**Robotic total station for one-person surveying**

Site engineers and surveyors set out and measure buildings and roads, often alone. They need an instrument that stands on a tripod over a ground mark, finds a prism on a pole and follows it. It measures both angles and the distance while the user walks with the pole. It must also work by eye, through its telescope, from its own keys and screen.

The head and the telescope turn without end. They hold their aim while the motors rest, and give way unharmed when pushed by hand. The user carries the instrument by a handle on top, and must be able to sight straight up. It lifts out of its levelling mount, which also takes the prism carriers that users already own.

This is a premium product: accuracy and reliability come before cost. The maker has a machining and grinding shop and an optical assembly room. It can call on the usual suppliers of plastics, sheet work, forgings, castings, springs, rubber, extrusions, electronics, optics and catalogue parts.

| Item | Target or limit |
|---|---|
| Volume | 3,000 a year |
| Size with mount | 240 wide, 190 deep, 400 mm high at most |
| Mass with battery and mount | 6.5 kg at most |
| Angle accuracy | 5″ |
| Turning speed, both axes | 180°/s |
| Telescope | at least 25×, sharp from 1.5 m |
| Distance | 4,000 m to a prism, 800 m to a bare wall |
| Power | 7.2 V, 9 W on average, 4 h on one battery |
| Weather | IP65, −20 to +50 °C |
| Tripod screw | 5/8″-11 |
| Prism carriers | 80 mm spigot; three necked 8 mm studs on a 66 mm circle; target 192.5 mm above the seat |

**Design reasoning**

**1. What 5″ and a carrying hand ask for**

At a radius of 30 mm, 5″ is 0.7 µm. Ordinary bearings and gears don't run that true, so the angles must be read on the axes themselves and the errors averaged out.

For turning, I take 5 kg at a mean radius of 80 mm, which is 0.032 kg m². A torque of 0.5 N m then gives 16 rad/s² and reaches 180°/s in 0.2 s.

For lifting, 6.5 kg snatched at three times its weight is 191 N, or 96 N at each end of the handle.

**2. The prism carriers fix the telescope's height**

The tilt axis must lie 192.5 mm above the seat, level with the carriers' targets. The telescope is 142 mm long, and its objective rim sweeps a radius of 74.3 mm. The saddle between the uprights lies 79 mm below the axis, so the telescope passes with 4.7 mm to spare. That leaves 113.5 mm between seat and saddle for the azimuth drive and the control board.

**3. Motors that hold without current**

- A geared motor loses on backlash: 0.02 mm at a radius of 30 mm is 138″.
- A magnetic ring motor has no backlash, but draws current to hold an unbalanced telescope.
- I choose a 60 mm ultrasonic ring motor on each axis, 1:1, rated 0.5 N m with a peak of 0.6. Its friction is also the brake.

One disc spring presses the whole stack with 240 N. With a friction of 0.2, the teeth hold 240 × 0.2 × 26.5 mm = 1.27 N m. A second lining on a smaller radius slips at 240 × 0.2 × 15.7 mm = 0.75 N m. A hand therefore turns the clutch and spares the teeth.

**4. The azimuth axis**

A hollow 24 mm shaft runs in a sleeve about 35 mm long with 0.006 mm of play. A 51106 thrust ball bearing takes the weight. Boring the sleeve in the aluminium casing would save a piece. But from +20 to −20 °C the bore would close on a steel shaft by 24 × 11e-6 × 40 = 0.011 mm, and the axis would seize. Both pieces are therefore 42CrMo4, hardened and ground as a pair. A shim ground to measure sets 0.03 mm of lift.

The shaft's 9 mm bore carries the leads and the optical plummet's view of the ground mark.

**5. The tilt axis and the circles**

Two flanged trunnions run in sealed 6805 bearings. A wave washer on the right loads them with 60 N against a solid spacer on the left, so the glass circle there keeps its place.

Each axis has a 62 mm glass circle with two opposed read heads. A circle 1 µm off centre misreads by about 7″ at one head, and the opposite head misreads by as much the other way. A tilt sensor on the frame measures how far the upright axis leans.

**6. One telescope for eye, laser and camera**

The 225 mm focal length over a 7.5 mm eyepiece gives 30×. The focusing slide has 7 mm of travel and uses 4.5 mm from infinity to 1.3 m. A spring takes up the play in its screw.

A splitter cube sends returning light up to the range receiver and the tracking camera. The laser is modulated at 150 MHz, where 1 mm of distance is 0.36° of phase. A near prism returns far more light than a far wall. A grey wedge of density 0 to 5, with the receiver's own 100 to 1, spans 1e7.

**7. Standing still on the tripod**

Three M8 × 1 foot screws stand at a radius of 61 mm. One turn lifts a foot 1 mm over 91.5 mm, or 0.63°. The tilt sensor's ±6′ is thus about 57° of turn either way, which fingers can find. Sawn jaws in each bush close on the thread to remove its play. Each screw's cone sits in a radial V, and a 1.2 mm spring plate holds it down with 80 N.

**8. A stiff frame inside a weatherproof skin**

The frame carries both axes, so it is one U-shaped A380 casting with walls of about 4 mm. Milling it from solid would start from a block of about 132 × 137 × 215 mm, or 10.5 kg of aluminium, 3,000 times a year.

The PC-ABS covers carry neither main axis. Their foam gaskets are squeezed from 1 to 0.65 mm, set by a stop at each screw. The shafts of the dials and the focusing screw have O-rings, and the azimuth joint has a labyrinth and a lip seal.

**9. A handle that comes off for steep sights**

On the right, a bent stainless strip 16.4 × 2 mm runs from under a stud's head to the grip's screw. With 96 N at a lever of 10.2 mm it sees 96 × 10.2 / 10.9 = 90 MPa. On the left, the moulded support's heels bear 11.5 mm above its two screws. Alone, it would leave each screw about 96 × 22 / 11.5 / 2 = 92 N in plastic, and a break would drop the instrument. A second stainless strip, 16.4 × 3 mm, therefore runs from the frame's lug to the grip's pin. Beside its upper screw 12.8 mm of its width is left, which sees 96 × 22.1 × 6 / (12.8 × 3²) = 111 MPa. Its eye is open on one side for the hook's spring; the other side, 3.6 mm wide, sees about 105 MPa. The steel yields at about 210 MPa. The upper screw pulls on the lug with 96 × 20.6 / 13 = 152 N. The strip is pushed down on the pin while its two screws are tightened, so that steel takes the load before plastic does.

**10. Power and cables for endless turning**

A cable loop would limit the turns, so each axis has a six-way slip ring. One brings the base socket's supply and serial lines up the shaft; the other feeds the telescope through the left trunnion. The battery gives 7.2 V × 5.2 Ah = 37.4 Wh, and 37.4 / 9 = 4.2 h.

**How it is made**

- *Die-cast A380, then machined:* frame, telescope body, casings, tribrach and foot plate. They need draft, even walls and stock on their seats.
- *Injection moulded:* covers, doors, knobs and handle shells. Hinge and lamp holes are drilled afterwards.
- *Turned:* shafts, trunnions, bushes and lens cells. Seats that must run true are cut in one chucking or ground.
- *Laser-cut sheet:* spring plate, lock ring, hook, fork and the handle's two brackets. The left bracket's upper screw hole lies only 2.5 mm from a bend, so it is drilled after bending.
- *Die-cut foam and moulded rubber:* gaskets, keys and caps.
- *Bought:* frameless motors, circles, read heads, slip rings, bearings, optics, lasers, screen, battery and tilt sensor.

**Assembly and service**

1. Build the base: sleeve, circle, thrust bearing and shaft; then shim, motor and slip ring from below; then the lower casing.
2. Screw the frame to the shaft through the saddle opening. Fit the plummet's prism and mount, bed the saddle lid in sealant, then fit the handle, whose left support holds a receiver with a lead to the control board.
3. Build and align the telescope, hold it between the uprights, and fit trunnions, bearings, motor and circle from outside.
4. Fit boards, side covers and doors, then the plummet's focusing parts and eyepiece, then the panel. The rear cover goes on last, once every lead is plugged in.
5. Lock the instrument into its tribrach and calibrate it.

The base opens from below with the frame still on. The reticle's screws are bared by lifting off one cover.

**Check against the brief**

- Volume: met by the choice of processes. Cost: not costed.
- Size: met, 222 × 172 × 355 mm over the dials and the plummet's eyepiece. The feet can add 7 mm of height, and the depth grows to about 184 mm when the head is turned so that the mount's clamp knob points to the rear.
- Mass: not shown. 5.8 kg is a budget against the 6.5 kg limit; the pieces must be summed and the instrument weighed.
- Angle accuracy: to be tested. The sleeve's play alone could let the axis lean 0.006 / 34 mm = 36″, which the tilt sensor must correct.
- Speed: met, the motors are rated 180°/s at 0.5 N m. Endless turning: met by the slip rings. Hand slip: the clutch gives at 0.75 N m, before the teeth at 1.27, if both linings have a friction of 0.2; that must be measured. Aim at rest: held up to the clutch's slip; the telescope's imbalance has still to be worked out.
- Sighting straight up: met for laser and camera, with the handle off. Missed by eye, because the eyepiece then ends 7.5 mm above the saddle. Steep sights need a diagonal eyepiece in place of the straight one; its optics have to be worked out for that low gap, and it must come off before the telescope turns over.
- Telescope: met by calculation, 30× and 1.3 m.
- Finding and following the prism: to be tested, once the search and tracking software is written.
- Distance: to be tested. At 150 MHz the phase repeats every metre, so the coarser frequencies that count the metres must be worked out first.
- Power: 4.2 h by calculation at 7.2 V and 9 W, with a new battery at room temperature, as run times are usually rated. That leaves little to spare, so the average draw must still be measured. Frost and age will take it below 4 h; the user then needs a spare, which goes in through the lower door. If the buyer wants 4 h in frost too, the battery must grow; that question is open.
- IP65 and temperature: to be tested.
- Tripod screw and prism carriers: met by a 5/8″-11 centre bush, an 80.4 mm socket and three 8.2 mm holes on a 66 mm circle.

Weak spots still open:

- As the linings wear, the spring falls to about 207 N and the clutch to 0.65 N m, close to the motor's peak. A stronger spring or a lower torque limit must be worked out.
- Carried on its side, the instrument pulls one foot with an estimated 78 N against the spring's 80. A jolt exceeds that, so the spring plate must be made stiffer.
- Only weight loads the thrust bearing, so it is loose within its 0.03 mm when carried that way. It needs a light preload spring.

The model printed below has neither the diagonal eyepiece nor the cures for these weak spots yet; release waits for them.

design.py (build123d, millimetres) builds the pieces and their assembly, and ends with product, the parts list, where each made piece names the folder of its shop programs. Its other words: bodies: what moves as one, the first standing still; joins: how the copies of a body hold; joints: a tree, each at 0 in the pose drawn; stops: copies that meet at the end of a range; couples: gears, screws, belts and cables; followers: pushed along until they touch; springs: their two ends; cables: drawn only; order: each copy with the way it comes from, and how far; show: about six seconds of the product at work; stands: false if it is held, hung or bolted down; mounted: what a wall, door or bench holds; pushed: stays until it is moved on; yearly: how many are made in a year; spec: the ratings, loads, sizes and flows of such a product; drives: what moves each axis; tools: tool points with their payload. Part 1 of 5:

FILE: design.py
"""Robotic total station: tribrach, base with the azimuth drive, frame with panel and handle, telescope.

The instrument's own frame: X along the elevation axis toward the dials, Y along the sight line toward the objective,
Z up the azimuth axis from the tripod head.
"""
import math
from functools import cache

from build123d import *


SEAT_Z = 43.5  # the tribrach's seat
AXIS_Z = SEAT_Z + 192.5  # elevation axis
TOP_Z = 355
DRAFT = 1
PITCH = {1.6: 0.35, 2: 0.4, 2.5: 0.45, 3: 0.5, 4: 0.7, 5: 0.8, 6: 1}
PILOT = 1.85  # core hole for a tapping screw 2.2

# Tribrach; its X points at the side with the notch
TRIBRACH_TURN, NOTCH_TURN = -15, -9
FOOT_R, FOOT_ANGLES = 61, (60, 180, 300)
PLATE_TIP, PLATE_END, PLATE_H, SPRING_PLATE_T = 70.5, 8, 11, 1.2
FOOT_SEAT_Z, FOOT_TOP_Z, FOOT_TIP_D, FOOT_SHANK_D, FOOT_THREAD, FOOT_PITCH = 4.5, 49.5, 13, 10, 8, 1
VEE_Z, VEE_D, VEE_RUN = 9, 12, 0.3  # each foot screw's cone stands in a short radial V of 90 degrees: its mouth, and its run each way
LEVEL_DOWN, LEVEL_UP = 3, 7
SPRING_ROOT, SPRING_BEND = 36, 1.4  # each foot screw's collar bends an arm of the flat spring plate up by 0.46, from the dish's rim; it then presses with 80 N
KNOB_D, KNOB_Z, KNOB_H = 38, 15, 12
FOOT_BUSH_Z, FOOT_BUSH_D = 27.5, 13
JAW_H, JAW_CUT, JAW_SPINE = 7.5, 1.5, 3.5  # the upper half of each bush's thread is cut into two jaws, which hang on a spine behind the axis
TAKE_UP_Y, TAKE_UP_Z = 6, 38  # two set screws in each lobe close the jaws until the foot screw has no play
TRIPOD_THREAD, TRIPOD_PITCH = 15.875, 2.309  # 5/8"-11 UNC tripod screw
CENTRE_THREAD, DISH_D, DISH_H, DISH_RIM, RING_NUT_D, RING_NUT_H = 22, 71, 2.8, 2, 31, 3.2
TRIBRACH_R, TRIBRACH_Z, TRIBRACH_TOP, LOBE_TIP, LOBE_HALF = 52, 32.5, 52, 71, 11.5
FLOOR_Z, SPIGOT_D, SOCKET_D, NOTCH_HALF = SEAT_Z - 4, 80, 80.4, 13.5
STUD_R, STUD_D, STUD_HOLE, STUD_NECK, STUD_ANGLES = 33, 8, 8.2, 4, (60, 180, 300)
LOCK_ANGLE, LOCK_T, LOCK_THROW, LOCK_EAR_R, LOCK_BOSS_R, LOCK_SHAFT_D = 240, 1.5, 2.5, 46, 58, 10
LOCK_Z, LOCK_RING_Z, LOCK_FRICTION_R = FLOOR_Z - 0.1, FLOOR_Z - LOCK_T, 50.7  # the shaft, the ring's underside, and the shaft's friction ring
TONGUE_L, TONGUE_W, TONGUE_SKEW, TONGUE_BEND, TONGUE_FREE = 18, 11, 15, 2, 0.8  # the ring's three tongues each press a stud down with 77 N
LOCK_SWING = math.degrees(2 * LOCK_THROW / LOCK_EAR_R)
KEEPER_R, KEEPER_ANGLES = 25, (0, 120, 240)
CLAMP_Y, CLAMP_Z, CLAMP_X = 17.5, 47, 52
VIAL_R, VIAL_ANGLE, VIAL_D = 56, 146, 15
VIAL_Z, VIAL_FLOOR, VIAL_SCREW_Z, VIAL_SCREW_R = 44, 42.8, 40.5, 3.5  # three screws draw the vial down on an O-ring and set it true

# Base; its X points at the connector
CASING_R, CASING_TOP_R, CASING_Z, LID_TOP, WELL_Z = 51, 55, 78, 83.5, 41.5
LID_SCREW_R, LID_SCREW_Z, LID_SCREW_ANGLES = 46.5, 71, (50, 130, 230, 310)  # they go in from below, so that the base opens with the frame on
LIP_GROOVE, LIP_FACE_Z, LIP_FACE_D = (39.4, 41.6, 81.6), 85.3, 94  # the azimuth seal's groove: its radii and its floor; and the frame's face that the lip wipes
PAD_X, PAD_HALF, PLATE_T, SOCKET_Z, PLATE_SCREW = 49, 21, 3, 60.3, (16, 72.5)
SHAFT_D, SHAFT_BORE, SHAFT_Z, DECK_Z, FIT = 24, 9, 75, 118, 0.006  # shaft and sleeve are hardened, ground and paired
SLEEVE_Z, SLEEVE_PILOT, SLEEVE_SCREW_R, SLEEVE_SCREW_ANGLES = 81, 34, 22.5, (45, 135, 225, 315)
THRUST_Z, END_PLAY, SHIM_T = 103, 0.03, 0.5  # the shim between the shaft and the motor's hub is ground to measure, and sets the end play
FLANGE_PILOT, FLANGE_SCREW_R, FLANGE_SCREW_ANGLES = 16, 17.5, (32, 152, 272)
DISC_D, DISC_BORE, DISC_T, DISC_Z = 62, 40, 2, 100  # glass circle

# Ultrasonic motor; its Z runs out from the shaft's end
MOTOR_D, RIM_BORE, TEETH, TOOTH_GAP, TOOTH_H, RING_H, WEB_T, PIEZO_T = 60, 46, 60, 1, 2, 4.5, 1, 0.5
HUB_D, HUB_T, STEM_D, STEM_PILOT, CLUTCH_BORE = 38, 5, 12, 11, 25
STEM_FIT = 0.012  # the stem is ground to g6, so that the bearing slides on it under the spring as the linings wear
LEAD_NOTCH = (3, 6)  # in the end of each stem, for the leads of the slip ring's rotor: width and depth
HUB_SCREW_R, HUB_SCREW_ANGLES, RING_SCREW_R, RING_SCREW_ANGLES = 9.2, (90, 210, 330), 16, (0, 90, 180, 270)
LINING_T, ROTOR_H, FIXED_T, MOTOR_BEARING = 0.3, 3.2, 3, (12, 21, 5)
FIXED_Z = HUB_T + RING_H + ROTOR_H + 2 * LINING_T
BEARING_Z = FIXED_Z + 1.5
SPACER_T, SPRING_T, SPRING_H, NUT_H = 0.8, 0.5, 0.75, 4
SLIP_RING_Z, SLIP_RING_H, SLIP_SCREW_R, SLIP_PIN = 26, 7, 10.5, (16, 45)  # the pin that holds its stator: radius and angle
TAB_R, TAB_W, STOP_Z, STOP_H, STOP_PIN_R, STOP_SCREW = 38, 6, 11.5, 8, 35.5, (41.5, 8)
TAB_Z = FIXED_Z + 1 + FIXED_T / 2

# Frame
FRAME_X, FRAME_Y, FRAME_Z, FRAME_TOP, GAP_X, SADDLE_Z, WALL = 64.5, 38, 85, 281, 35.5, 157, 4
SHOULDER_Z, SHOULDER_Y = 255, 31
NECK_X, REAR_Y, BELL_R, DECK_TOP = 58.5, 58, 40, 122.5
CAP_W, CAP_L, CAP_R, CAP_T, CAP_LEDGE = 52, 66, 7, 1.5, 4  # the lid in the saddle; it is bedded in sealant on a ledge
CAP_Z = SADDLE_Z - CAP_T - 0.4
BUSH_D, BUSH_X, BUSH_FLANGE, BUSH_SCREW, TRUNNION_X, TRUNNION_END = 42, 44, 58, 17.5, 32, 49
TRUNNION_FLANGE, TRUNNION_T, TRUNNION_PILOT, TRUNNION_SCREW = 40, 4.5, 14, 11.3
TRUNNION_BEARING, BEARING_X, PRELOAD_H = (25, 37, 7), 37, 1.5  # 6805, sealed; a wave washer behind the right one loads the pair with 60 N
HEAD_SEAT_X, TILT_DOWEL_Z, SKIN = 57.7, 186, 0.4  # the milled seats of the elevation heads and the tilt sensor, and the stock cast on them
SERIAL_PLATE = (-61, -42, 165, 173)  # recess: x from, x to, z from, z to
HEAD_PAD_X, HEAD_Z, HEAD_SCREW_Y, HEAD_EAR = 44, DISC_Z + DISC_T / 2, 13, (14.5, 35)
COVER_SCREWS = [(s * y, z) for y, z in ((25, 273.5), (31, 196), (31.5, 95)) for s in (-1, 1)]
PLUG_SCREWS, PLUG_SEAT = [(44.5, AXIS_Z + s * 22.5) for s in (1, -1)], 1.8 - FRAME_Y
BOARD_X, DRIVE_SCREWS = 52, [(y, z) for z in (180, 113) for y in (-26, 26)]
CONTROL_Y, CONTROL_SCREWS = 46, [(x, z) for z in (139, 105) for x in (-49.5, 49.5)]
REAR_SCREWS = [(x, z) for z in (149.5, 92.5) for x in (-47, 47)]
ARM_Y, ARM_Z, ARM_X = 24, 202, 67  # the slip ring's arm
GASKET_T, SQUEEZED, STOP_D, EYE_D = 1, 0.65, 4.8, 8.2  # a stop round each screw sets the squeeze, and the gasket closes round it
SUNK = (GASKET_T - SQUEEZED) / 2
PLUMMET_Z, PLUMMET_ANGLE, PLUMMET_D, FLUTE_Y, FLUTE_R = 129, 212, 12.3, 52, 22
PLUMMET_RING_R, PLUMMET_EYE_R, BLOCK_SCREW = 85, 109, 12.5
PLUMMET_BOSS, PLUMMET_COLLAR, NECK_BLEND = (-63.5, -41, 13.5), 76.5, 3  # the boss behind the ring: its face, its middle and its radius; the seat of the mount in it
PLUMMET_SLIDE, PLUMMET_PIN, PLUMMET_SEAT, PLUMMET_TRAVEL, PLUMMET_BORE = (90, 104), 101, 82, 1, 12  # the focusing slide, its pin and its spring's seat, along the plummet

# Covers and doors
COVER_X, COVER_WALL, CROWN = FRAME_X + SQUEEZED, 2.2, ((100.5, 85), (97.3, 196), (90, 282))  # crown: radius, height
COVER_TAPER, BADGE_D, BADGE_Z, COVER_SEAT = 3, 26, 256, 68
DIAL_D, DIAL_ZS, DIAL_PAD_X, DIAL_BOARD_X = 40, (173, 116), 99.5, 86
DIAL_SCREWS = [(y, z) for z in (164, 125) for y in (-24, 24)]
KEY_Z, TRIGGER_Y, POWER_Y, KEY_FLOOR, BEEPER_STEP = 144.5, -22.5, 24.5, 94, 5.2
DIAL_GLAND = (7.6, 98.2)  # for the O-ring on a dial's shaft: its bore and its floor
DOOR_X, DOOR_GAP, DOOR_SPLIT, DOOR_TOP, DOOR_NOTCH, DOOR_WALL = 81, 0.3, 191.5, 277, (20, 267.5), 1.8
HINGE_Y, KNUCKLES = 40.7, {"upper": (202, 232), "lower": (112, 168)}
LATCHES = {"upper": (226, 86), "lower": (157, 90.5)}  # height, floor of the recess
LATCH_Y, LATCH_H, LATCH_STEM, LATCH_TRAVEL, SMALL_SPRING = -26, 18, 7.2, 3, 5.8
BATTERY, BATTERY_Y, BATTERY_Z, BATTERY_X = (38, 39, 70), 9.5, 136, 53
PORT_Y, PORT_Z, ANTENNA = 6, 209, (-73, 42.5)

# Panel; its Y runs up its face and its Z out of it, from the seam
PANEL_LEAN, PANEL_AT = 20, (0, -93.2, 66.4)
PANEL_LEFT, PANEL_RIGHT, PANEL_H, KEYPAD_H, KEYPAD_X = -67.5, 90, 94.5, 102, 40
BEZEL_H, KEYPAD_TOP, SHELL_H, PANEL_WALL = 8.2, 9.7, 6.5, 2
SCREEN, SCREEN_AT, WINDOW = (105.5, 67.2, 4.2), (-11, 47), (95.8, 58)  # 4.3 inch WVGA module; the window clears its active area of 95.04 x 53.86
SCREEN_Z, SCREEN_PLAY = BEZEL_H - PANEL_WALL - SQUEEZED - SCREEN[2], 0.2  # it floats between two foam gaskets
KEY_BOARD_Z, MAT_T, MAT_SQUEEZE = SCREEN_Z - SQUEEZED, 1, 0.25
BEZEL_SCREWS = [(-61.5, 5.5), (-61.5, 89), (35, 5.5), (35, 89), (84.5, 5.5), (84.5, 96.5)]
SCREEN_SCREWS = [(x, SCREEN_AT[1] + s * 36.2) for x in (-54.5, -24, 22) for s in (-1, 1)]
MAT_NOTCHES = [(44.4, y) for y in (26, 56, 83)]
KEYPAD_SCREWS = [*MAT_NOTCHES, (58, 95.7), *[(83.7, y) for y in (86, 61, 36)], (77, 9.5), (65, 9.5), (42.8, 7.5)]  # all round the key mat's sealing rib
KEY_BOARD_SCREWS = SCREEN_SCREWS + KEYPAD_SCREWS
NECK_SCREWS = [(0, 87), *[(s * x, y) for x, y in ((50, 87), (50, 48), (20, 33)) for s in (-1, 1)]]
KEY_D, KEY_XS, KEY_TOP_ROW, KEY_STEP = 7.4, (52.7, 64.2, 75.7), 87.5, 9
ROUND_KEYS = [(x, KEY_TOP_ROW - row * KEY_STEP) for row in range(6) for x in KEY_XS] + [(KEY_XS[0], 33)]
ENTER_KEY, ARROWS, ARROW_REACH, STYLUS = (53.7, 14), (70.5, 25), (8.6, 6.3), (14, -10)
LIGHT_SENSOR, LIGHT_PIPE_D, LIGHT_PIPE_L, SENSOR_ROOM = (KEY_XS[0], 24.5), 2, 7.5, 3.4  # the daylight sensor stands in a hole of the key mat, under a light pipe

# Telescope; its origin is where the axes cross
ELEVATION = 2.4
SCOPE_X, SCOPE_REAR, SCOPE_FRONT, SCOPE_Z, SCOPE_TOP, SCOPE_WALL = 31.5, -45, 58, 28.5, 58, 3.4
SCOPE_SCREWS = [(s * x, y) for x, y in ((22.5, -40.2), (26.5, 52.8)) for s in (-1, 1)]
CELL_D, CELL_END, OBJECTIVE_Y, GLASS_Y, FOLD_Y = 44, 70.7, 26.6, 50, 47.5
# The objective (three lenses, f 70) and the focusing doublet (f -18.7) are computed with the splitter cube between them. They make f 225, which is 30 times under the eyepiece (f 7.5),
# with a blur of 1.3 seconds of arc; 4.5 of the slide's travel runs from infinity to 1.3 m.
SLIDE_D, SLIDE_Y, FOCUS_TRAVEL, SPLITTER, SPLITTER_Y = 22, -30, 3.5, 25, -2
SLIDE_HALF, SLIDE_FLAT, SLIDE_PLUNGERS, PLUNGER_FACE = 10, 10, (-6, 6), 10.7  # two plungers press the edges of the slide's flat on its bore with 10 N
FOCUS_LENS, FOCUS_LENS_Z = (10, 4, -1), 3.3
# The cube sends the returning light up to the second splitter; camera and range receiver lie in the objective's focus, 8 behind its faces.
SENSOR_Z, SENSOR_BASE, SECOND_SPLITTER, CAMERA_Z, SHUTTER_T, SENSOR_SCREWS = 20, 2.5, 10, 39.5, 6, [(-18, -14), (18, -14)]
# Between the shutter and the receiver a stepper turns a grey wedge, of density 0 to 5. With the receiver's own 100 to 1 it spans the 1e7 from a near prism to a far wall
WEDGE_D, WEDGE_T, WEDGE_X, WEDGE_Z, WEDGE_SLOT, RECEIVER_X, STEPPER_D, STEPPER_X, STEPPER_SCREW_X = 25, 0.5, 11.4, 38, (8.5, 13.5), 12.3, 10, (12.8, 22), 17.5
MODULE, PINION_TEETH, RING_TEETH, GEAR_W = 0.6, 17, 85, 5
FOCUS_Z, FOCUS_SCREW_L, THRUST_COLLAR = MODULE * (RING_TEETH - PINION_TEETH) / 2, 26, 0.3
NUT_W, NUT_SEAT, NUT_FOOT, NUT_Y, NUT_FACE, NUT_SCREW = 6, 9, 13, (-6.5, 7), 2, -3  # the focus nut is screwed into a keyway of the slide: its width, two heights, and places along the slide
# A spring round the focus screw pushes the nut on one flank and so pulls the screw on its collar, with 5 to 10 N against the slide's drag of 3: the drive has no dead travel
FOCUS_COIL, FOCUS_SPRING_SEAT = (6.8, 0.6), -40.6
HOUSING_D, HOUSING_H, EYE_X, FOCUS_RING_D, RETICLE_COVER_D, RETICLE_SCREW = 48, 12.5, -9, 61, 55, 13.5
EYE_HOLE, GUARD_Y, GUARD_H, GUARD_W = 25, 24, 6.5, (12, 5.5)  # the reticle cover's hole, and its finger guards, which narrow from root to tip
HOUSING_SCREWS = [(18, 0), (-9, 17), (-9, -17)]
EYE_THREAD, EYE_PITCH, RETICLE_Z, RETICLE_SEAT, ADJUSTER_Z, ADJUSTER_R = 16, 0.75, 3.3, 0.7, 2.7, 5.2  # four screws shift each reticle by 0.4 each way; a key reaches them over the focus ring's rim
LASER_Z, LASER_SEAT, LASER_PLATE_Z, LASER_CUBE, LASER_SCREWS = 34.6, 28, (28.5, 31.5), 6, [(-9, 32), (9, 32)]
LASER_JACKS = [(x, y + s * 6.5) for x, y in LASER_SCREWS for s in (-1, 1)]  # they tilt the laser's mount against its two screws, until the beam lies on the sight line
LAMP, LAMP_Y = (17, 44), 47.6
RANGE_Z, RANGE_SCREWS = -27, [(x, y) for y in (-27, 23) for x in (-24, 24)]
SIGHT_SCREW, SIGHT_PEG = -20.5, 8

# Handle
SUPPORT_Y, SUPPORT_TOP_Y, LEFT_Z, RIGHT_Z, RIGHT_SEAM, COLUMN_X, HANDLE_WALL = 30.5, 13, 281.3, 282.3, 62, 52, 2.2
GRIP_D, GRIP_Z, GRIP_START, PIN_D, PIN_L, HOOK_X, HOOK_T, HOOK_TRAVEL = 22.5, 340.5, -36, 9, 11.5, -41.5, 1.5, 2
HANDLE_STUD_X, FORK_Z, FORK_T, FORK_TRAVEL, FORK_SPRING, SLIDER_Z = 56.5, 285, 1.2, 7, 11, 310
BRACKET_T, BRACKET_HALF, BRACKET_TOE, BRACKET_HEEL, BRACKET_LEAN = 2, 8.2, 49, 63, 13  # a steel bracket takes the load from under the stud's head straight to the grip's screw
LUG_SCREWS, SHELL_SCREWS = [(-9, 288), (9, 288)], [(-20, 289), (20, 289)]
LUG_TOP = 300  # the left support's heels bear on the lug high above its screws
PIN_BRACKET_T, PIN_BRACKET_HALF, PIN_BRACKET_SCREWS = 3, 8.2, [(0, 287), (0, 296)]  # a second steel bracket ties the grip's pin to the lug
PIN_BRACKET_X = HOOK_X - HOOK_T / 2 - 0.15  # its face keeps the hook on its slideway
RECEIVER, RECEIVER_HOOD = (-41, -68.5, 28.5, 299, 334), 2.5  # x from, x to, y, z from, z to; the frame round its window
RECEIVER_LEAD = (-52, 3)


# Sketches and features that the pieces share

def polar(r, angle):
    return r * math.cos(math.radians(angle)), r * math.sin(math.radians(angle))


def turn(u, v, angle):
    return tuple(Vector(u, v).rotate(Axis.Z, angle))[:2]


def around(r, angles):
    return [polar(r, a) for a in angles]


def corners_at(sketch, corners):
    return [v for v in sketch.vertices() if any(math.dist((v.X, v.Y), c[:2]) < 1e-4 for c in corners)]


def shape(*corners):
    """A closed outline through (u, v), or (u, v, radius) where the corner is round."""
    points = [c[:2] for c in corners]
    anticlockwise = sum(a[0] * b[1] - a[1] * b[0] for a, b in zip(points, points[1:] + points[:1])) > 0
    with BuildSketch() as s:
        Polygon(*(points if anticlockwise else points[::-1]), align=None)
        for radius in sorted({c[2] for c in corners if len(c) > 2 and c[2] > 0}):
            fillet(corners_at(s, [c for c in corners if c[2:] == (radius,)]), radius)
    return s.sketch


def rect(u0, u1, v0, v1, r=0):
    return shape((u0, v0, r), (u1, v0, r), (u1, v1, r), (u0, v1, r))


def boxes(w, h, r, *places):
    with BuildSketch() as s:
        with Locations(*(places or [(0, 0)])):
            RectangleRounded(w, h, r) if r else Rectangle(w, h)
    return s.sketch


def circles(d, *places):
    with BuildSketch() as s:
        with Locations(*(places or [(0, 0)])):
            Circle(d / 2)
    return s.sketch


def slot(a, b, width):
    with BuildSketch() as s:
        SlotCenterPoint(((a[0] + b[0]) / 2, (a[1] + b[1]) / 2), b, width)
    return s.sketch


def arc_slot(r, start, sweep, width):
    with BuildSketch() as s:
        with BuildLine(mode=Mode.PRIVATE):
            path = CenterArc((0, 0), r, start, sweep)
        SlotArc(path, width)
    return s.sketch


def spun(sketch, angles):
    """Copies of a sketch, turned about the origin."""
    with BuildSketch() as s:
        add([face.rotate(Axis.Z, a) for a in angles for face in sketch.faces()])
    return s.sketch


def evenly(count, start=0):
    return [start + k * 360 / count for k in range(count)]


def fluted(d, count, width, depth):
    """The outline of a knob with round flutes."""
    r = (width**2 / 4 + depth**2) / (2 * depth)
    return circles(d) - circles(2 * r, *around(d / 2 - depth + r, evenly(count, 180 / count)))


def plane_at(axis, at):
    """Sketches lie as (y, z) across X, (x, z) across Y and (x, y) across Z."""
    return {"X": Plane.YZ.offset(at), "Y": Plane.XZ.offset(-at), "Z": Plane.XY.offset(at)}[axis]


def prism(axis, start, end, sketch, taper=0):
    """The sketch, extruded along an axis; it narrows toward the end by the taper."""
    plane, way = plane_at(axis, start), Vector(*[(end - start) * (axis == a) for a in "XYZ"]).normalized()
    with BuildPart() as p:
        extrude(plane * sketch, abs(end - start), dir=way)
        if taper:
            sides = [f for f in p.faces() if abs(f.normal_at().dot(way)) < 0.5]
            draft(sides, Plane(plane.origin, z_dir=way), taper) if len(p.solids()) == 1 else add([prism(axis, start, end, f, taper) for f in sketch.faces()], mode=Mode.REPLACE)
    return p.part


def cored(axis, start, end, sketch, taper, radius=1):
    """The room that a die's core leaves, with round corners at its bottom."""
    with BuildPart() as p:
        add(prism(axis, start, end, sketch, taper))
        fillet(p.edges().group_by(getattr(Axis, axis))[-(end > start)], radius)
    return p.part


def pad(*extrusion):
    add(prism(*extrusion))


def pocket(*extrusion):
    add(prism(*extrusion), mode=Mode.SUBTRACT)


def trim(*extrusion):
    add(prism(*extrusion), mode=Mode.INTERSECT)


def section(*corners):
    """Half the section of a round piece, through (r, z), or (r, z, chamfer)."""
    with BuildSketch() as s:
        add(shape(*[c[:2] for c in corners]))
        for size in sorted({c[2] for c in corners if len(c) > 2}):
            chamfer(corners_at(s, [c for c in corners if c[2:] == (size,)]), size)
    return Plane.XZ * s.sketch


def turned(*corners, mode=Mode.ADD):
    revolve(section(*corners), Axis.Z, mode=mode)


def o_ring_groove(r, floor, z):
    """The corners of a groove for a cord of 1."""
    return (r, z - 0.65), (floor, z - 0.65), (floor, z + 0.65), (r, z + 0.65)


def plain(at, along, d, depth):
    return {"at": tuple(at), "along": tuple(along), "d": d, "depth": depth}


def tapped(at, along, size, depth, pitch=None):
    pitch = pitch or PITCH[size]
    return {**plain(at, along, round(size - pitch, 2), depth + 3 * pitch), "tap": size, "tap_depth": depth, "pitch": pitch}


def drill(holes):
    """Drilled holes, and their threads at the major diameter."""
    sizes = [(h, h[d], h[depth]) for h in holes for d, depth in (("d", "depth"), ("tap", "tap_depth")) if d in h]
    add([Solid.make_cylinder(d / 2, depth + 0.3, Plane(h["at"], z_dir=h["along"]).offset(-0.3)) for h, d, depth in sizes], mode=Mode.SUBTRACT)


def place(frame, *at):
    return tuple(round(v, 3) for v in (frame * Pos(*at)).position)


def heading(frame, *along):
    return tuple(round(v, 6) for v in (frame * Pos(*along)).position - frame.position)


def round_off(part, axis, end, radius):
    """Rounds the outer edge of the last face along an axis."""
    fillet(part.faces().sort_by(axis)[end].outer_wire().edges(), radius)


UP, DOWN, RIGHT, LEFT, AHEAD, BACK = (0, 0, 1), (0, 0, -1), (1, 0, 0), (-1, 0, 0), (0, 1, 0), (0, -1, 0)


# Tribrach

FEET = around(FOOT_R, FOOT_ANGLES)
DISH_Z = PLATE_H + SPRING_PLATE_T
RING_NUT_Z = DISH_Z + DISH_H
COLLAR_Z = PLATE_H + (FOOT_R - FOOT_TIP_D / 2 + 0.3 - SPRING_ROOT) * math.tan(math.radians(SPRING_BEND))


def triangle(inset):
    end = PLATE_END - inset * math.tan(math.radians(30))
    return shape(*[(*turn(PLATE_TIP - inset, s * end, a), 2) for a in FOOT_ANGLES for s in (-1, 1)])


@cache
def foot_plate_casting():
    with BuildSketch() as hollow:
        add(triangle(4) - circles(21, *FEET) - circles(36))
        fillet([v for v in hollow.vertices() if math.hypot(v.X, v.Y) > 40], 1.6)
    with BuildPart() as p:
        pad("Z", 0, PLATE_H, triangle(0), DRAFT)
        add(cored("Z", 0, PLATE_H - 4, hollow.sketch, 3), mode=Mode.SUBTRACT)
        pocket("Z", 0, 1, spun(rect(30, 45, -32, 32), evenly(3)))  # it stands on its corners
        pocket("Z", PLATE_H, VEE_Z, circles(FOOT_TIP_D + 1.2, *FEET), 3)
        pocket("Z", VEE_Z, VEE_Z - 4, circles(VEE_D - 1.4, *FEET), 45)
        pocket("Z", 0, 4, circles(29), 3)
        pocket("Z", PLATE_H, 4, circles(CENTRE_THREAD - 1.4), DRAFT)
    return p.part


FOOT_PLATE_HOLES = [tapped((0, 0, PLATE_H), DOWN, CENTRE_THREAD, PLATE_H - 2, 1)]  # the centre bush screws in, so that the tripod's screw pulls on the plate itself


def vee_seat():
    r, apex = VEE_D / 2, VEE_Z - VEE_D / 2
    with BuildPart() as p:
        with Locations(*[(FOOT_R + s * VEE_RUN, 0, VEE_Z - r / 2) for s in (-1, 1)]):
            Cone(0, r, r)
        pad("X", FOOT_R - VEE_RUN, FOOT_R + VEE_RUN, shape((0, apex), (r, VEE_Z), (-r, VEE_Z)))
    return p.part


def make_foot_plate():
    with BuildPart() as p:
        add(foot_plate_casting())
        add([vee_seat().rotate(Axis.Z, a) for a in FOOT_ANGLES], mode=Mode.SUBTRACT)
        drill(FOOT_PLATE_HOLES)
    return p.part


def spring_plate_blank():
    return triangle(0.4) - circles(CENTRE_THREAD + 0.3) - circles(FOOT_SHANK_D + 0.4, *FEET)


def make_spring_plate():
    """Drawn as it sits, with its arms on the foot screws' collars."""
    blank, arm = spring_plate_blank(), rect(SPRING_ROOT, PLATE_TIP + 1, -30, 30)
    with BuildPart() as p:
        pad("Z", 0, SPRING_PLATE_T, blank - spun(arm, FOOT_ANGLES))
        for a in FOOT_ANGLES:
            add(prism("Z", 0, SPRING_PLATE_T, blank & spun(arm, [a])).rotate(Axis((*polar(SPRING_ROOT, a), 0), (*polar(1, a - 90), 0)), SPRING_BEND))
    return p.part


BUSH_THREAD_Z = 5.6


def make_centre_bush():
    r, top = CENTRE_THREAD / 2, RING_NUT_Z + 2 * RING_NUT_H
    with BuildPart() as p:
        turned((TRIPOD_THREAD / 2, 0.5), (14, 0.5, 0.3), (14, 4), (r - 0.7, 4), (r - 0.7, BUSH_THREAD_Z), (r, BUSH_THREAD_Z), (r, top, 0.6), (TRIPOD_THREAD / 2, top))
    return p.part


def make_dish():
    """Solid and flat underneath, so that it holds the spring plate down as far as its rim"""
    bore, r = CENTRE_THREAD / 2 + 0.15, DISH_D / 2
    with BuildPart() as p:
        revolve(Plane.XZ * shape((bore, 0), (r, 0), (r, DISH_RIM, 1.5), (RING_NUT_D / 2 + 1, DISH_H), (bore, DISH_H)), Axis.Z)
    return p.part


RING_NUT_HOLES = [plain((*polar(RING_NUT_D / 2, a), RING_NUT_H / 2), (*polar(-1, a), 0), 1.6, 2.5) for a in evenly(6)]


def make_ring_nut():
    with BuildPart() as p:
        turned((CENTRE_THREAD / 2, 0), (RING_NUT_D / 2, 0, 0.3), (RING_NUT_D / 2, RING_NUT_H, 0.3), (CENTRE_THREAD / 2, RING_NUT_H))
        drill(RING_NUT_HOLES)
    return p.part


FOOT_SHOULDER = FOOT_BUSH_Z - LEVEL_DOWN
FOOT_SCREW_HOLES = [tapped((0, 0, FOOT_TOP_Z), DOWN, 3, 6.5)]


def make_foot_screw():
    r = FOOT_THREAD / 2
    with BuildPart() as p:
        turned((0, FOOT_SEAT_Z), (FOOT_TIP_D / 2, FOOT_SEAT_Z, 5), (FOOT_TIP_D / 2, COLLAR_Z, 0.3), (FOOT_SHANK_D / 2, COLLAR_Z), (FOOT_SHANK_D / 2, FOOT_SHOULDER, 0.3),
               (r - 0.7, FOOT_SHOULDER), (r - 0.7, FOOT_SHOULDER + 2), (r, FOOT_SHOULDER + 2), (r, FOOT_TOP_Z, 0.6), (0, FOOT_TOP_Z))
        drill(FOOT_SCREW_HOLES)
    return p.part


KNOB_BORE = [plain((0, 0, 0), UP, FOOT_SHANK_D - 0.1, KNOB_H)]  # pressed on the screw's knurl


def foot_knob_moulding():
    recess = FOOT_SHOULDER - 0.3 - KNOB_Z
    with BuildPart() as p:
        pad("Z", 0, KNOB_H, fluted(KNOB_D, 32, 2, 0.8), 0.8)
        turned((0, 0), (KNOB_D / 2 + 0.5, 0, 1.3), (KNOB_D / 2 + 0.5, KNOB_H, 1.6), (0, KNOB_H), mode=Mode.INTERSECT)
        turned((7.2, 0), (16, 0), (15.8, KNOB_H - 2.2), (10, KNOB_H - 2.2), (9.9, recess - 2.2), (7.3, recess - 2.2), mode=Mode.SUBTRACT)
        pocket("Z", KNOB_H, recess, circles(15.8), DRAFT)
        pocket("Z", 0, KNOB_H, circles(FOOT_SHANK_D - 0.5), 0.6)
    return p.part


def make_foot_knob():
    with BuildPart() as p:
        add(foot_knob_moulding())
        drill(KNOB_BORE)
    return p.part


JAW_TOP, FOOT_BUSH_R = FOOT_TOP_Z - LEVEL_UP, FOOT_BUSH_D / 2 + 0.02
JAW_CUTS = (JAW_TOP - JAW_H - JAW_CUT, JAW_TOP)


def make_foot_bush():
    """Its X points out of the lobe."""
    top = 48.5
    with BuildPart() as p:
        turned((FOOT_THREAD / 2, FOOT_BUSH_Z), (7.5, FOOT_BUSH_Z, 0.3), (7.5, TRIBRACH_Z), (FOOT_BUSH_R, TRIBRACH_Z), (FOOT_BUSH_R, top, 0.4), (4.8, top), (4.8, JAW_TOP), (FOOT_THREAD / 2, JAW_TOP))
        for z in JAW_CUTS:
            pocket("Z", z, z + JAW_CUT, rect(-JAW_SPINE, 8, -8, 8))
        pocket("Z", JAW_TOP - JAW_H, JAW_TOP, rect(0, 8, -JAW_CUT / 2, JAW_CUT / 2))
    return p.part


def make_bush_cap():
    with BuildPart() as p:
        pad("Z", 0, 6, circles(15.2), DRAFT)
        round_off(p, Axis.Z, -1, 2)
        pad("Z", 0, -3, circles(FOOT_BUSH_D + 0.35))
        pocket("Z", -3, 4, circles(10.6), DRAFT)
    return p.part


VIAL_AT = polar(VIAL_R, VIAL_ANGLE)
STUDS = around(STUD_R, STUD_ANGLES)
KEEPERS = around(KEEPER_R, KEEPER_ANGLES)
KEEPER_Z, VIAL_SCREWS = LOCK_RING_Z - 0.1, around(VIAL_SCREW_R, evenly(3, VIAL_ANGLE))
LOCK_GROOVE_R, LOCK_BOSS_HALF = LOCK_BOSS_R - 3.5, 10
LOCK_SIDE = Rot(0, 0, LOCK_ANGLE) * Pos(LOCK_GROOVE_R, -LOCK_BOSS_HALF, LOCK_Z) * Rot(90, 0, 0)
TAKE_UP_ANGLE = math.degrees(math.atan2(TAKE_UP_Y, LOBE_TIP - FOOT_R))
TAKE_UPS = [Rot(0, 0, a) * Pos(FOOT_R, 0, TAKE_UP_Z) * Rot(0, 0, s * TAKE_UP_ANGLE) * Rot(0, 90, 0) for a in FOOT_ANGLES for s in (-1, 1)]  # each one's Z runs out from a bush's axis
TRIBRACH_HOLES = [*[tapped((*at, KEEPER_Z), UP, 3, 7) for at in KEEPERS], *[plain((VIAL_AT[0] + x, VIAL_AT[1] + y, VIAL_SCREW_Z), UP, 2.4, 3.5) for x, y in VIAL_SCREWS],
                  tapped((CLAMP_X, CLAMP_Y, CLAMP_Z), LEFT, 5, 19),
                  {**plain((*polar(LOCK_BOSS_R, LOCK_ANGLE), LOCK_Z), (*polar(-1, LOCK_ANGLE), 0), LOCK_SHAFT_D, LOCK_BOSS_R - 48), "reamed": True},
                  tapped(place(LOCK_SIDE, 0, 0, 0), heading(LOCK_SIDE, *DOWN), 3, 6.5),
                  *[tapped(place(at, 0, 0, 12), heading(at, *DOWN), 2.5, 6.5) for at in TAKE_UPS]]


@cache
def tribrach_outline():
    with BuildSketch() as s:
        Circle(TRIBRACH_R)
        add(spun(shape((40, -LOBE_HALF - 3), (LOBE_TIP, -LOBE_HALF + 1, 5), (LOBE_TIP, LOBE_HALF - 1, 5), (40, LOBE_HALF + 3)), FOOT_ANGLES))
        add(shape(polar(45, VIAL_ANGLE - 21), (*polar(VIAL_R + 13, VIAL_ANGLE - 7), 12), polar(LOBE_TIP - 4, 174), polar(40, 174)))
        fillet([v for v in s.vertices() if abs(math.hypot(v.X, v.Y) - TRIBRACH_R) < 1e-3], 12)
        add(spun(rect(45, LOCK_BOSS_R, -LOCK_BOSS_HALF, LOCK_BOSS_HALF, 1.5), [LOCK_ANGLE]))
        add(rect(40, CLAMP_X, CLAMP_Y - 8, CLAMP_Y + 5, 2))
    return s.sketch


CLAMP_CORE = shape((41.6, 11, 1), (47, 11, 1), (41.6, 24, 1), (36.6, 23, 1))


def lock_core():
    """Cores the bore of the lock's shaft."""
    return prism("X", LOCK_BOSS_R, 47, circles(LOCK_SHAFT_D - 0.5, (0, LOCK_Z)), 2).rotate(Axis.Z, LOCK_ANGLE)


def rim_cores():
    """The rim is cored from below between its bosses"""
    with BuildSketch() as s:
        add([arc_slot(45.7, start, sweep, 5.2) for start, sweep in ((32, 100), (159, 69), (252, 74))])
        add(spun(shape((43.6, -15), (51.4, -9.5, 2), (51.4, 9.5, 2), (43.6, 15)), FOOT_ANGLES))
        add(shape(polar(46, 158), (*polar(62, 160.5), 1.5), (*polar(59.5, 170.5), 1.5), polar(46, 171)))
    return s.sketch


@cache
def tribrach_casting():
    with BuildPart() as p:
        pad("Z", TRIBRACH_Z, TRIBRACH_TOP, tribrach_outline(), 0.8)
        pocket("Z", TRIBRACH_Z, FLOOR_Z, circles(97), 2)
        pocket("Z", TRIBRACH_Z, TRIBRACH_TOP - 3, rim_cores(), 2)
        pocket("Z", FLOOR_Z, CLAMP_Z - 3.6, CLAMP_CORE, 3)
        add(lock_core(), mode=Mode.SUBTRACT)
        pocket("Z", FLOOR_Z, LOCK_Z + 2.5, spun(rect(43.4, 48.3, -5.6, 5.6, 0.5), [LOCK_ANGLE]), 2)  # its ceiling stops the eccentric just past centre
        pocket("Z", TRIBRACH_TOP, SEAT_Z + 0.4, circles(SOCKET_D - 0.6), DRAFT)
        pocket("Z", TRIBRACH_TOP, SEAT_Z, spun(rect(38, 60, -NOTCH_HALF - 0.4, NOTCH_HALF + 0.4, 1), [NOTCH_TURN]), 2)
        pad("Z", FLOOR_Z, KEEPER_Z, circles(40))
        pad("Z", FLOOR_Z, KEEPER_Z, circles(6, *KEEPERS))
        pocket("Z", SEAT_Z + 1, KEEPER_Z, circles(34), DRAFT)
        pocket("Z", SEAT_Z + 1, FLOOR_Z, circles(STUD_HOLE - 0.5, *STUDS), DRAFT)
        pocket("Z", TRIBRACH_TOP, TRIBRACH_Z, circles(FOOT_BUSH_D - 0.4, *FEET), 1.3)
        pocket("Z", TRIBRACH_TOP, VIAL_FLOOR, circles(VIAL_D + 1.2, VIAL_AT), 1.5)
        pocket("Z", TRIBRACH_Z, VIAL_SCREW_Z, circles(VIAL_D - 1.6, polar(VIAL_R + 1, VIAL_ANGLE)), 3)
    return p.part


def make_tribrach_body():
    with BuildPart() as p:
        add(tribrach_casting())
        pocket("Z", TRIBRACH_TOP, SEAT_Z, circles(SOCKET_D))
        pocket("Z", TRIBRACH_TOP, TRIBRACH_Z, circles(FOOT_BUSH_D, *FEET))
        pocket("Z", SEAT_Z, FLOOR_Z, circles(STUD_HOLE, *STUDS))
        drill(TRIBRACH_HOLES)
        add(Solid.make_cone(4.9, 0.1, 2.9, Plane((*polar(48, LOCK_ANGLE), LOCK_Z), z_dir=(*polar(-1, LOCK_ANGLE), 0))), mode=Mode.SUBTRACT)  # the drill's point
    return p.part


TONGUES = [Rot(0, 0, a) * Pos(STUD_R, 0) * Rot(0, 0, TONGUE_SKEW) for a in STUD_ANGLES]  # each one's Y runs from its stud to its root
TONGUE_TIP = -0.5


def lock_ring_blank():
    half = TONGUE_W / 2
    slits = rect(-half - 1, half + 1, TONGUE_TIP - 3, TONGUE_L + 1.5, 0.4) - rect(-half, half, TONGUE_TIP, TONGUE_L + 2)
    with BuildSketch() as s:
        add(circles(84) + spun(rect(36, 47.3, -7, 7, 1), [LOCK_ANGLE - LOCK_SWING / 2]) - circles(40.3))
        add(spun(rect(42.5, 50, -2.6, 2.6, 0.5), [LOCK_ANGLE - LOCK_SWING / 2]), mode=Mode.SUBTRACT)
        add(spun(arc_slot(STUD_R, -LOCK_SWING, LOCK_SWING + 1, STUD_NECK + 0.4) + circles(STUD_D + 0.6, polar(STUD_R, -LOCK_SWING)), STUD_ANGLES), mode=Mode.SUBTRACT)
        add(spun(arc_slot(KEEPER_R, -LOCK_SWING, LOCK_SWING, 6.3), KEEPER_ANGLES), mode=Mode.SUBTRACT)
        add([at * slits for at in TONGUES], mode=Mode.SUBTRACT)
    return s.sketch


def make_lock_ring():
    """Drawn locked, with its forked tongues on the studs' heads: turned by LOCK_SWING, the keyholes free the studs."""
    blank, reach = lock_ring_blank(), rect(-TONGUE_W / 2 - 0.2, TONGUE_W / 2 + 0.2, TONGUE_TIP - 0.2, TONGUE_L)
    with BuildPart() as p:
        pad("Z", 0, LOCK_T, blank - [at * reach for at in TONGUES])
        for at in TONGUES:
            add(prism("Z", 0, LOCK_T, blank & (at * reach)).rotate(Axis(place(at, 0, TONGUE_L, LOCK_T), heading(at, *RIGHT)), TONGUE_BEND))
    return p.part


ECCENTRIC, LOCK_PIN = circles(4.8, (-LOCK_THROW, 0)), (44.2, 48.4)  # and where it lies along the shaft


def make_lock_shaft():
    r, groove = LOCK_SHAFT_D / 2 - 0.03, LOCK_GROOVE_R
    with BuildPart() as p:
        turned((0, LOCK_PIN[1]), (r, LOCK_PIN[1]), *o_ring_groove(r, 4.15, LOCK_FRICTION_R), (r, groove - 1.55), (r - 1, groove - 1.55), (r - 1, groove + 1.55), (r, groove + 1.55), (r, LOCK_BOSS_R, 0.3),
               (2.5, LOCK_BOSS_R), (2.5, LOCK_BOSS_R + 7.2, 0.4), (0, LOCK_BOSS_R + 7.2))
        pad("Z", *LOCK_PIN, ECCENTRIC)
    return p.part


def make_lock_knob():
    with BuildPart() as p:
        pad("Z", 0, 9, shape((-5.5, -3, 6), (-3, -12, 2), (3, -12, 2), (5.5, -3, 6), (5.5, 3, 6), (3, 12, 2), (-3, 12, 2), (-5.5, 3, 6)), 2)
        round_off(p, Axis.Z, -1, 1.2)
        pocket("Z", 0, 6.8, circles(4.96))  # pressed on the shaft's knurl
        pocket("Z", 0, 6.8, boxes(3, 5, 1, (0, -7.3), (0, 7.3)), 2)
    return p.part


CLAMP_REACH = CLAMP_X - math.sqrt((SPIGOT_D / 2) ** 2 - (CLAMP_Y - 2) ** 2)  # the tip bears on the casing's spigot


def make_clamp_collar():
    with BuildPart() as p:
        turned((2.6, 0), (8.5, 0, 0.4), (8.5, 9, 0.6), (2.6, 9))
    return p.part


def make_clamp_screw():
    with BuildPart() as p:
        turned((0, -CLAMP_REACH), (2.5, -CLAMP_REACH, 0.5), (2.5, 24, 0.4), (0, 24))
    return p.part


def make_clamp_knob():
    with BuildPart() as p:
        pad("Z", 0, 16, fluted(17.5, 20, 1.6, 0.5), 0.8)
        turned((0, 0), (9, 0, 0.8), (9, 16, 1.3), (0, 16), mode=Mode.INTERSECT)
        pocket("Z", 0, 13.8, circles(12.6) - circles(8.4), DRAFT)
        pocket("Z", 0, 7, circles(5.3), DRAFT)
        pocket("Z", 7, 13.5, circles(4.96))  # pressed on the screw's knurl
    return p.part


# Base

LID_SCREWS, RIM_Z = around(LID_SCREW_R, LID_SCREW_ANGLES), CASING_Z - SQUEEZED
BASE_STUD_ANGLES = [a - NOTCH_TURN for a in STUD_ANGLES]
BASE_STUDS = around(STUD_R, BASE_STUD_ANGLES)
LOWER_CASING_HOLES = [*[plain((*at, CASING_Z), DOWN, 2.9, CASING_Z - LID_SCREW_Z + 1) for at in LID_SCREWS],
                      *[tapped((*at, SEAT_Z), UP, 5, 9.5) for at in BASE_STUDS],
                      *[tapped((PAD_X, s * PLATE_SCREW[0], PLATE_SCREW[1]), LEFT, 2.5, 5.2) for s in (-1, 1)],
                      plain((PAD_X, 0, SOCKET_Z), LEFT, 10.5, 5)]


def bowl(inset):
    r, lift, well = SPIGOT_D / 2 - 0.06, TRIBRACH_TOP + 0.5, min(WELL_Z - 3 + inset, WELL_Z)
    with BuildPart() as p:
        revolve(Plane.XZ * shape((0, well), (16.4 - inset, well), (16.6 - inset, SEAT_Z - 0.4 + inset), (r - inset, SEAT_Z - 0.4 + inset, 1),
                                 (r + 0.12 + inset * 0.03 - inset, lift + inset * 0.8), (CASING_R - inset, lift + inset * 0.8, 5 - inset * 1.4), (CASING_TOP_R - inset, RIM_Z), (0, RIM_Z)), Axis.Z)
        pocket("Z", 40, CASING_Z, rect(PAD_X - inset * 1.2, 70, -40, 40), DRAFT)
    return p.part


def key_core(grow=0.0):
    return cored("Z", TRIBRACH_TOP + 5, SEAT_Z + 3.9 - grow, rect(33, 44.8 + grow, -9.4 - grow, 9.4 + grow, 2), 2)

@cache
def lower_casing_casting():
    with BuildPart() as p:
        add(bowl(0))
        pad("Z", TRIBRACH_TOP + 4, SEAT_Z + 0.5, rect(35, PAD_X - 0.2, -NOTCH_HALF + 0.6, NOTCH_HALF - 0.6, 1.5), 1.5)  # keys into the tribrach's notch
        add([bowl(3.4), key_core()], mode=Mode.SUBTRACT)
        pad("Z", SEAT_Z + 1, SEAT_Z + 7, spun(shape((STUD_R - 5, -5, 4.5), (38.5, -5), (38.5, 5), (STUD_R - 5, 5, 4.5)), BASE_STUD_ANGLES), 3)
        add(prism("Z", TRIBRACH_TOP + 1, RIM_Z, spun(slot((LID_SCREW_R, 0), (60, 0), EYE_D + 1.2), LID_SCREW_ANGLES), 1.5) & bowl(1.5))
        pad("Z", RIM_Z, CASING_Z, circles(STOP_D, *LID_SCREWS), 2)
        pocket("Z", TRIBRACH_TOP, LID_SCREW_Z, circles(5.6, *LID_SCREWS), DRAFT)
        pocket("Z", WELL_Z, WELL_Z - 1.2, circles(12.3))
        pocket("Z", WELL_Z, WELL_Z - 3, circles(9))
    return p.part


def make_lower_casing():
    with BuildPart() as p:
        add(lower_casing_casting())
        pocket("Z", SEAT_Z - 1, SEAT_Z, circles(SPIGOT_D + 1.6) - circles(33.4))
        pocket("X", PAD_X, PAD_X + 2, rect(-40, 40, SEAT_Z, CASING_Z))
        drill(LOWER_CASING_HOLES)
    return p.part


def make_casing_gasket():
    outer, inner = [circles(2 * (CASING_TOP_R - inset)) & rect(-60, PAD_X - inset, -60, 60) for inset in (0.2, 3.2)]
    return gasket(outer, inner, LID_SCREWS, [slot(polar(LID_SCREW_R, a), polar(CASING_TOP_R, a), EYE_D) for a in LID_SCREW_ANGLES])


def make_azimuth_seal():
    """A V-ring: its foot sits in the casing's groove, and its greased lip, 0.85 thick, bends 0.35 under the frame and drags with 0.02 N m"""
    r, _, z = LIP_GROOVE
    with BuildPart() as p:
        turned((r, z), (r + 2, z), (r + 2, z + 1.85), (r + 5, LIP_FACE_Z - 0.4), (r + 4.6, LIP_FACE_Z + 0.35), (r + 1.4, z + 2.55), (r, z + 2.55))
    return p.part


SLEEVE_SCREWS = around(SLEEVE_SCREW_R, SLEEVE_SCREW_ANGLES)
STOP_SCREWS = [(STOP_SCREW[0], s * STOP_SCREW[1]) for s in (-1, 1)]
BASE_STOP_SCREWS = [(-x, y) for x, y in STOP_SCREWS]
UPPER_CASING_HOLES = [*[tapped((*at, LID_TOP), DOWN, 2.5, 6.5) for at in LID_SCREWS], *[plain((*at, SLEEVE_Z), DOWN, 3.4, 4.5) for at in SLEEVE_SCREWS],
                      *[tapped((*at, SHAFT_Z - STOP_Z), UP, 2.5, 6) for at in BASE_STOP_SCREWS]]


@cache
def upper_casing_casting():
    inner, outer, floor = LIP_GROOVE
    with BuildPart() as p:
        turned((SLEEVE_PILOT / 2 - 0.4, CASING_Z), (CASING_TOP_R, CASING_Z), (CASING_TOP_R - 0.2, LID_TOP, 0.8), (outer + 0.1, LID_TOP), (outer, floor), (inner, floor), (BELL_R - 1, LID_TOP + 6),  # labyrinth
               (BELL_R - 3, LID_TOP + 6), (BELL_R - 3.5, SLEEVE_Z), (29, SLEEVE_Z), (28.6, SLEEVE_Z + 0.4), (SLEEVE_PILOT / 2 - 0.3, SLEEVE_Z + 0.4))
        pad("Z", CASING_Z, SHAFT_Z - STOP_Z, circles(7.6, *BASE_STOP_SCREWS), 2)
        pad("Z", CASING_Z, CASING_Z - 2, spun(arc_slot(49.9, 66, 48, 3), (0, 90, 180)), 2)  # centres it in the lower casing
    return p.part


def make_upper_casing():
    with BuildPart() as p:
        add(upper_casing_casting())
        pocket("Z", SLEEVE_Z, SLEEVE_Z + 1, circles(59))
        pocket("Z", CASING_Z, SLEEVE_Z, circles(SLEEVE_PILOT))
        drill(UPPER_CASING_HOLES)
    return p.part


STUD_HEAD, STUD_CONE = LOCK_RING_Z - SEAT_Z - 0.65, (1.2, 0.5)  # the cone on its head lifts the lock ring's tongue: its width and height


def make_stud():
    r, head, neck = STUD_D / 2, STUD_HEAD, FLOOR_Z - SEAT_Z + 0.1
    with BuildPart() as p:
        turned((0, -9), (r, -9, 0.8), (r, head - STUD_CONE[1]), (r - STUD_CONE[0], head), (STUD_NECK / 2, head), (STUD_NECK / 2, neck), (r, neck), (r, 0),
               (1.9, 0), (1.9, 1.6), (2.5, 1.6), (2.5, 6.5, 0.5), (0, 6.5))
        pocket("Z", -9, -8, rect(-5, 5, -0.5, 0.5))
    return p.part


def make_connector_plate():
    """Its Z points out of the casing, from the socket's axis."""
    screws = [(s * PLATE_SCREW[0], PLATE_SCREW[1] - SOCKET_Z) for s in (-1, 1)]
    with BuildPart() as p:
        pad("Z", 0, PLATE_T, shape((-PAD_HALF, -3, 2), (-10, -3), (-9, -8.5, 3), (9, -8.5, 3), (10, -3), (PAD_HALF, -3, 2), (PAD_HALF, 16.7, 2), (-PAD_HALF, 16.7, 2)), 2)
        pad("Z", PLATE_T, PLATE_T + 5, rect(-11, 11, 9.5, 12, 1), 2)  # drip edge
        pocket("Z", 0, PLATE_T, circles(10.1) + circles(2.9, *screws))
    return p.part


def make_connector_cap():
    """Pushed on the socket; its strap ends under a screw of the plate."""
    eye = (PLATE_SCREW[0], PLATE_SCREW[1] - SOCKET_Z)
    with BuildPart() as p:
        pad("Z", 0, 13, circles(16.5), DRAFT)
        round_off(p, Axis.Z, -1, 1)
        pad("Z", 0, 1, slot((6, -1), (17, -1), 2.6) + slot((17, -1), (19, 5), 2.6) + slot((19, 5), eye, 2.6) + circles(6.4, eye))
        pocket("Z", 0, 10.5, circles(11.6))
        pocket("Z", 0, 1, circles(2.7, eye))
    return p.part


SLEEVE_HOLES = [tapped((*at, SLEEVE_Z), UP, 3, 7) for at in SLEEVE_SCREWS]
SLEEVE_BOTTOM, SLEEVE_TOP, SHAFT_END = SHAFT_Z + END_PLAY, THRUST_Z + 7, SHAFT_Z + SHIM_T  # the motor's hub keeps the shaft from lifting
SLEEVE_PILOT_R, SLEEVE_FLANGE_R, DISC_PILOT_R, DISC_SEAT_R, RACE_PILOT_R = SLEEVE_PILOT / 2 - 0.015, 27, DISC_BORE / 2 - 0.02, 24, 15.9


def make_sleeve():
    with BuildPart() as p:
        turned((SHAFT_D / 2, SLEEVE_BOTTOM, 0.4), (SLEEVE_PILOT_R, SLEEVE_BOTTOM, 0.5), (SLEEVE_PILOT_R, SLEEVE_Z), (SLEEVE_FLANGE_R, SLEEVE_Z, 0.4), (SLEEVE_FLANGE_R, SLEEVE_Z + 6, 0.4), (18.5, SLEEVE_Z + 6),
               (18.5, DISC_Z - 4), (DISC_SEAT_R, DISC_Z - 4), (DISC_SEAT_R, DISC_Z), (DISC_PILOT_R, DISC_Z), (DISC_PILOT_R, THRUST_Z, 0.3), (RACE_PILOT_R, THRUST_Z), (RACE_PILOT_R, THRUST_Z + 3),
               (15, THRUST_Z + 3), (15, SLEEVE_TOP, 0.4), (SHAFT_D / 2, SLEEVE_TOP, 0.5))
        drill(SLEEVE_HOLES)
    return p.part


HUB_SCREWS = around(HUB_SCREW_R, HUB_SCREW_ANGLES)
FLANGE_SCREWS = around(FLANGE_SCREW_R, FLANGE_SCREW_ANGLES)
SHAFT_FLANGE_R, SHAFT_PILOT_R = 22, FLANGE_PILOT / 2 - 0.015
AZIMUTH_SHAFT_HOLES = [*[tapped((x, -y, SHAFT_END), UP, 2.5, 7) for x, y in HUB_SCREWS], *[tapped((*at, DECK_Z), DOWN, 3, 5) for at in FLANGE_SCREWS]]


def make_azimuth_shaft():
    r, under = (SHAFT_D - FIT) / 2, THRUST_Z + THRUST_H
    with BuildPart() as p:
        turned((STEM_D / 2, SHAFT_END, 0.3), (r, SHAFT_END, 0.5), (r, SLEEVE_TOP + 0.3), (THRUST_BORE / 2, SLEEVE_TOP + 0.3, 0.3), (THRUST_BORE / 2, under), (SHAFT_FLANGE_R, under, 0.3), (SHAFT_FLANGE_R, DECK_Z, 0.3),
               (SHAFT_PILOT_R, DECK_Z), (SHAFT_PILOT_R, DECK_Z + 3, 0.5), (SHAFT_BORE / 2, DECK_Z + 3, 0.5), (SHAFT_BORE / 2, SHAFT_END + 2), (STEM_D / 2, SHAFT_END + 2))
        drill(AZIMUTH_SHAFT_HOLES)
    return p.part


def make_hub_shim():
    with BuildPart() as p:
        pad("Z", 0, SHIM_T, circles(SHAFT_D - 0.3) - circles(STEM_D + 0.1) - circles(2.9, *HUB_SCREWS))
    return p.part


# Ultrasonic motor, two of them
# The nut presses the disc spring from 1.35 to 0.75, where its curve is flat: 240 N, and still 207 N when the linings have lost 0.27.
# The teeth then hold 1.2 N m, and the clutch slips at 0.7, over the motor's peak.

RING_SCREWS = around(RING_SCREW_R, RING_SCREW_ANGLES)
NUT_Z = BEARING_Z + MOTOR_BEARING[2] + SPACER_T + SPRING_H
SLIP_SCREWS = [(0, -SLIP_SCREW_R), (0, SLIP_SCREW_R)]


def hub_screw_holes(top):
    return [h for at in HUB_SCREWS for h in (plain((*at, top), DOWN, 2.9, top + 1.5), {**plain((*at, top), DOWN, 5, top - 2.3), "flat": True})]


MOTOR_HUB_HOLES = [*hub_screw_holes(HUB_T), *[tapped((*at, HUB_T), DOWN, 2, 6) for at in RING_SCREWS],
                   plain((*polar(HUB_D / 2, 30), HUB_T / 2), (*polar(-1, 30), 0), 3.2, 16)]  # way for the piezo ring's leads and their crimped contacts


STEM_R, STEM_THREAD_Z, STEM_END = (STEM_D - STEM_FIT) / 2, NUT_Z - 1, SLIP_RING_Z + SLIP_RING_H - 0.5


def lead_notch(end, side):
    """Lets the leads of a slip ring's rotor from its bore into the hollow stem."""
    width, depth = LEAD_NOTCH
    pocket("Z", end, end - depth, boxes(width, STEM_D / 2, 0, (0, side * STEM_D / 3)))


def make_motor_hub():
    pilot = STEM_D / 2 - 0.015
    with BuildPart() as p:
        turned((4.25, -2), (pilot, -2, 0.3), (pilot, 0), (HUB_D / 2, 0, 0.3), (HUB_D / 2, HUB_T, 0.3), (STEM_R, HUB_T), (STEM_R, SLIP_RING_Z - 0.3, 0.3),
               (STEM_PILOT / 2 - 0.1, SLIP_RING_Z - 0.3), (STEM_PILOT / 2 - 0.1, STEM_END, 0.3), (4.25, STEM_END))
        lead_notch(STEM_END, -1)
        drill(MOTOR_HUB_HOLES)
    return p.part


TOOTHED_RING_HOLES = [plain((*at, WEB_T), DOWN, 2.4, 2.5) for at in RING_SCREWS]


def make_toothed_ring():
    with BuildPart() as p:
        turned((12.5, 0), (MOTOR_D / 2, 0), (MOTOR_D / 2, RING_H), (RIM_BORE / 2, RING_H), (RIM_BORE / 2, WEB_T), (12.5, WEB_T))
        pocket("Z", RING_H - TOOTH_H, RING_H, spun(rect(RIM_BORE / 2 - 1, MOTOR_D / 2 + 1, -TOOTH_GAP / 2, TOOTH_GAP / 2), evenly(TEETH)))
        drill(TOOTHED_RING_HOLES)
    return p.part


def make_drive_lining():
    with BuildPart() as p:
        pad("Z", 0, LINING_T, circles(MOTOR_D) - circles(RIM_BORE))
    return p.part


def make_clutch_lining():
    with BuildPart() as p:
        pad("Z", 0, LINING_T, circles(HUB_D - 1) - circles(CLUTCH_BORE))
    return p.part


def make_intermediate_disc():
    """Its raised rim, which faces the teeth, stands on z = 0."""
    with BuildPart() as p:
        turned((RIM_BORE / 2, 0), (MOTOR_D / 2, 0), (MOTOR_D / 2, ROTOR_H, 0.3), (STEM_D / 2 + 0.03, ROTOR_H, 0.3), (STEM_D / 2 + 0.03, 1), (RIM_BORE / 2, 1))
    return p.part


FIXED_DISC_HOLES = [*[tapped((*at, 0), UP, 2, 5) for at in RING_SCREWS], {**plain((*polar(*SLIP_PIN), 0), UP, 2, 5.5), "reamed": True}]


def fixed_disc_outline():
    with BuildSketch() as s:
        Circle(MOTOR_D / 2)
        add(rect(25, TAB_R, -TAB_W / 2, TAB_W / 2, 0.5))
        fillet([v for v in s.vertices() if abs(math.hypot(v.X, v.Y) - MOTOR_D / 2) < 1e-3 and v.X > 25 and abs(v.Y) > 1], 3)
    return s.sketch


BEARING_SEAT = BEARING_Z - FIXED_Z
FIXED_TOP = BEARING_SEAT + MOTOR_BEARING[2] - 0.5


@cache
def fixed_disc_casting():
    with BuildPart() as p:
        pad("Z", 1, 1 + FIXED_T, fixed_disc_outline(), 0.6)
        pad("Z", 1, -0.4, circles(HUB_D), 2)
        pad("Z", 1 + FIXED_T, FIXED_TOP, circles(27), 2)
        pocket("Z", FIXED_TOP, BEARING_SEAT + 0.3, circles(MOTOR_BEARING[1] - 0.4), DRAFT)
        pocket("Z", BEARING_SEAT + 0.3, -0.4, circles(18), 2)
    return p.part


def make_fixed_disc():
    with BuildPart() as p:
        add(fixed_disc_casting())
        pocket("Z", 0, -1, circles(HUB_D + 1))
        pocket("Z", FIXED_TOP, BEARING_SEAT, circles(MOTOR_BEARING[1]))
        drill(FIXED_DISC_HOLES)
    return p.part


def make_spring_spacer():
    """Keeps the disc spring off the bearing's outer ring"""
    return make_ring(14.8, STEM_D + 0.2, SPACER_T)


PRELOAD_NUT_HOLES = [plain((*at, NUT_H), DOWN, 2, 2) for at in around(9.5, (0, 180))]  # for a pin spanner
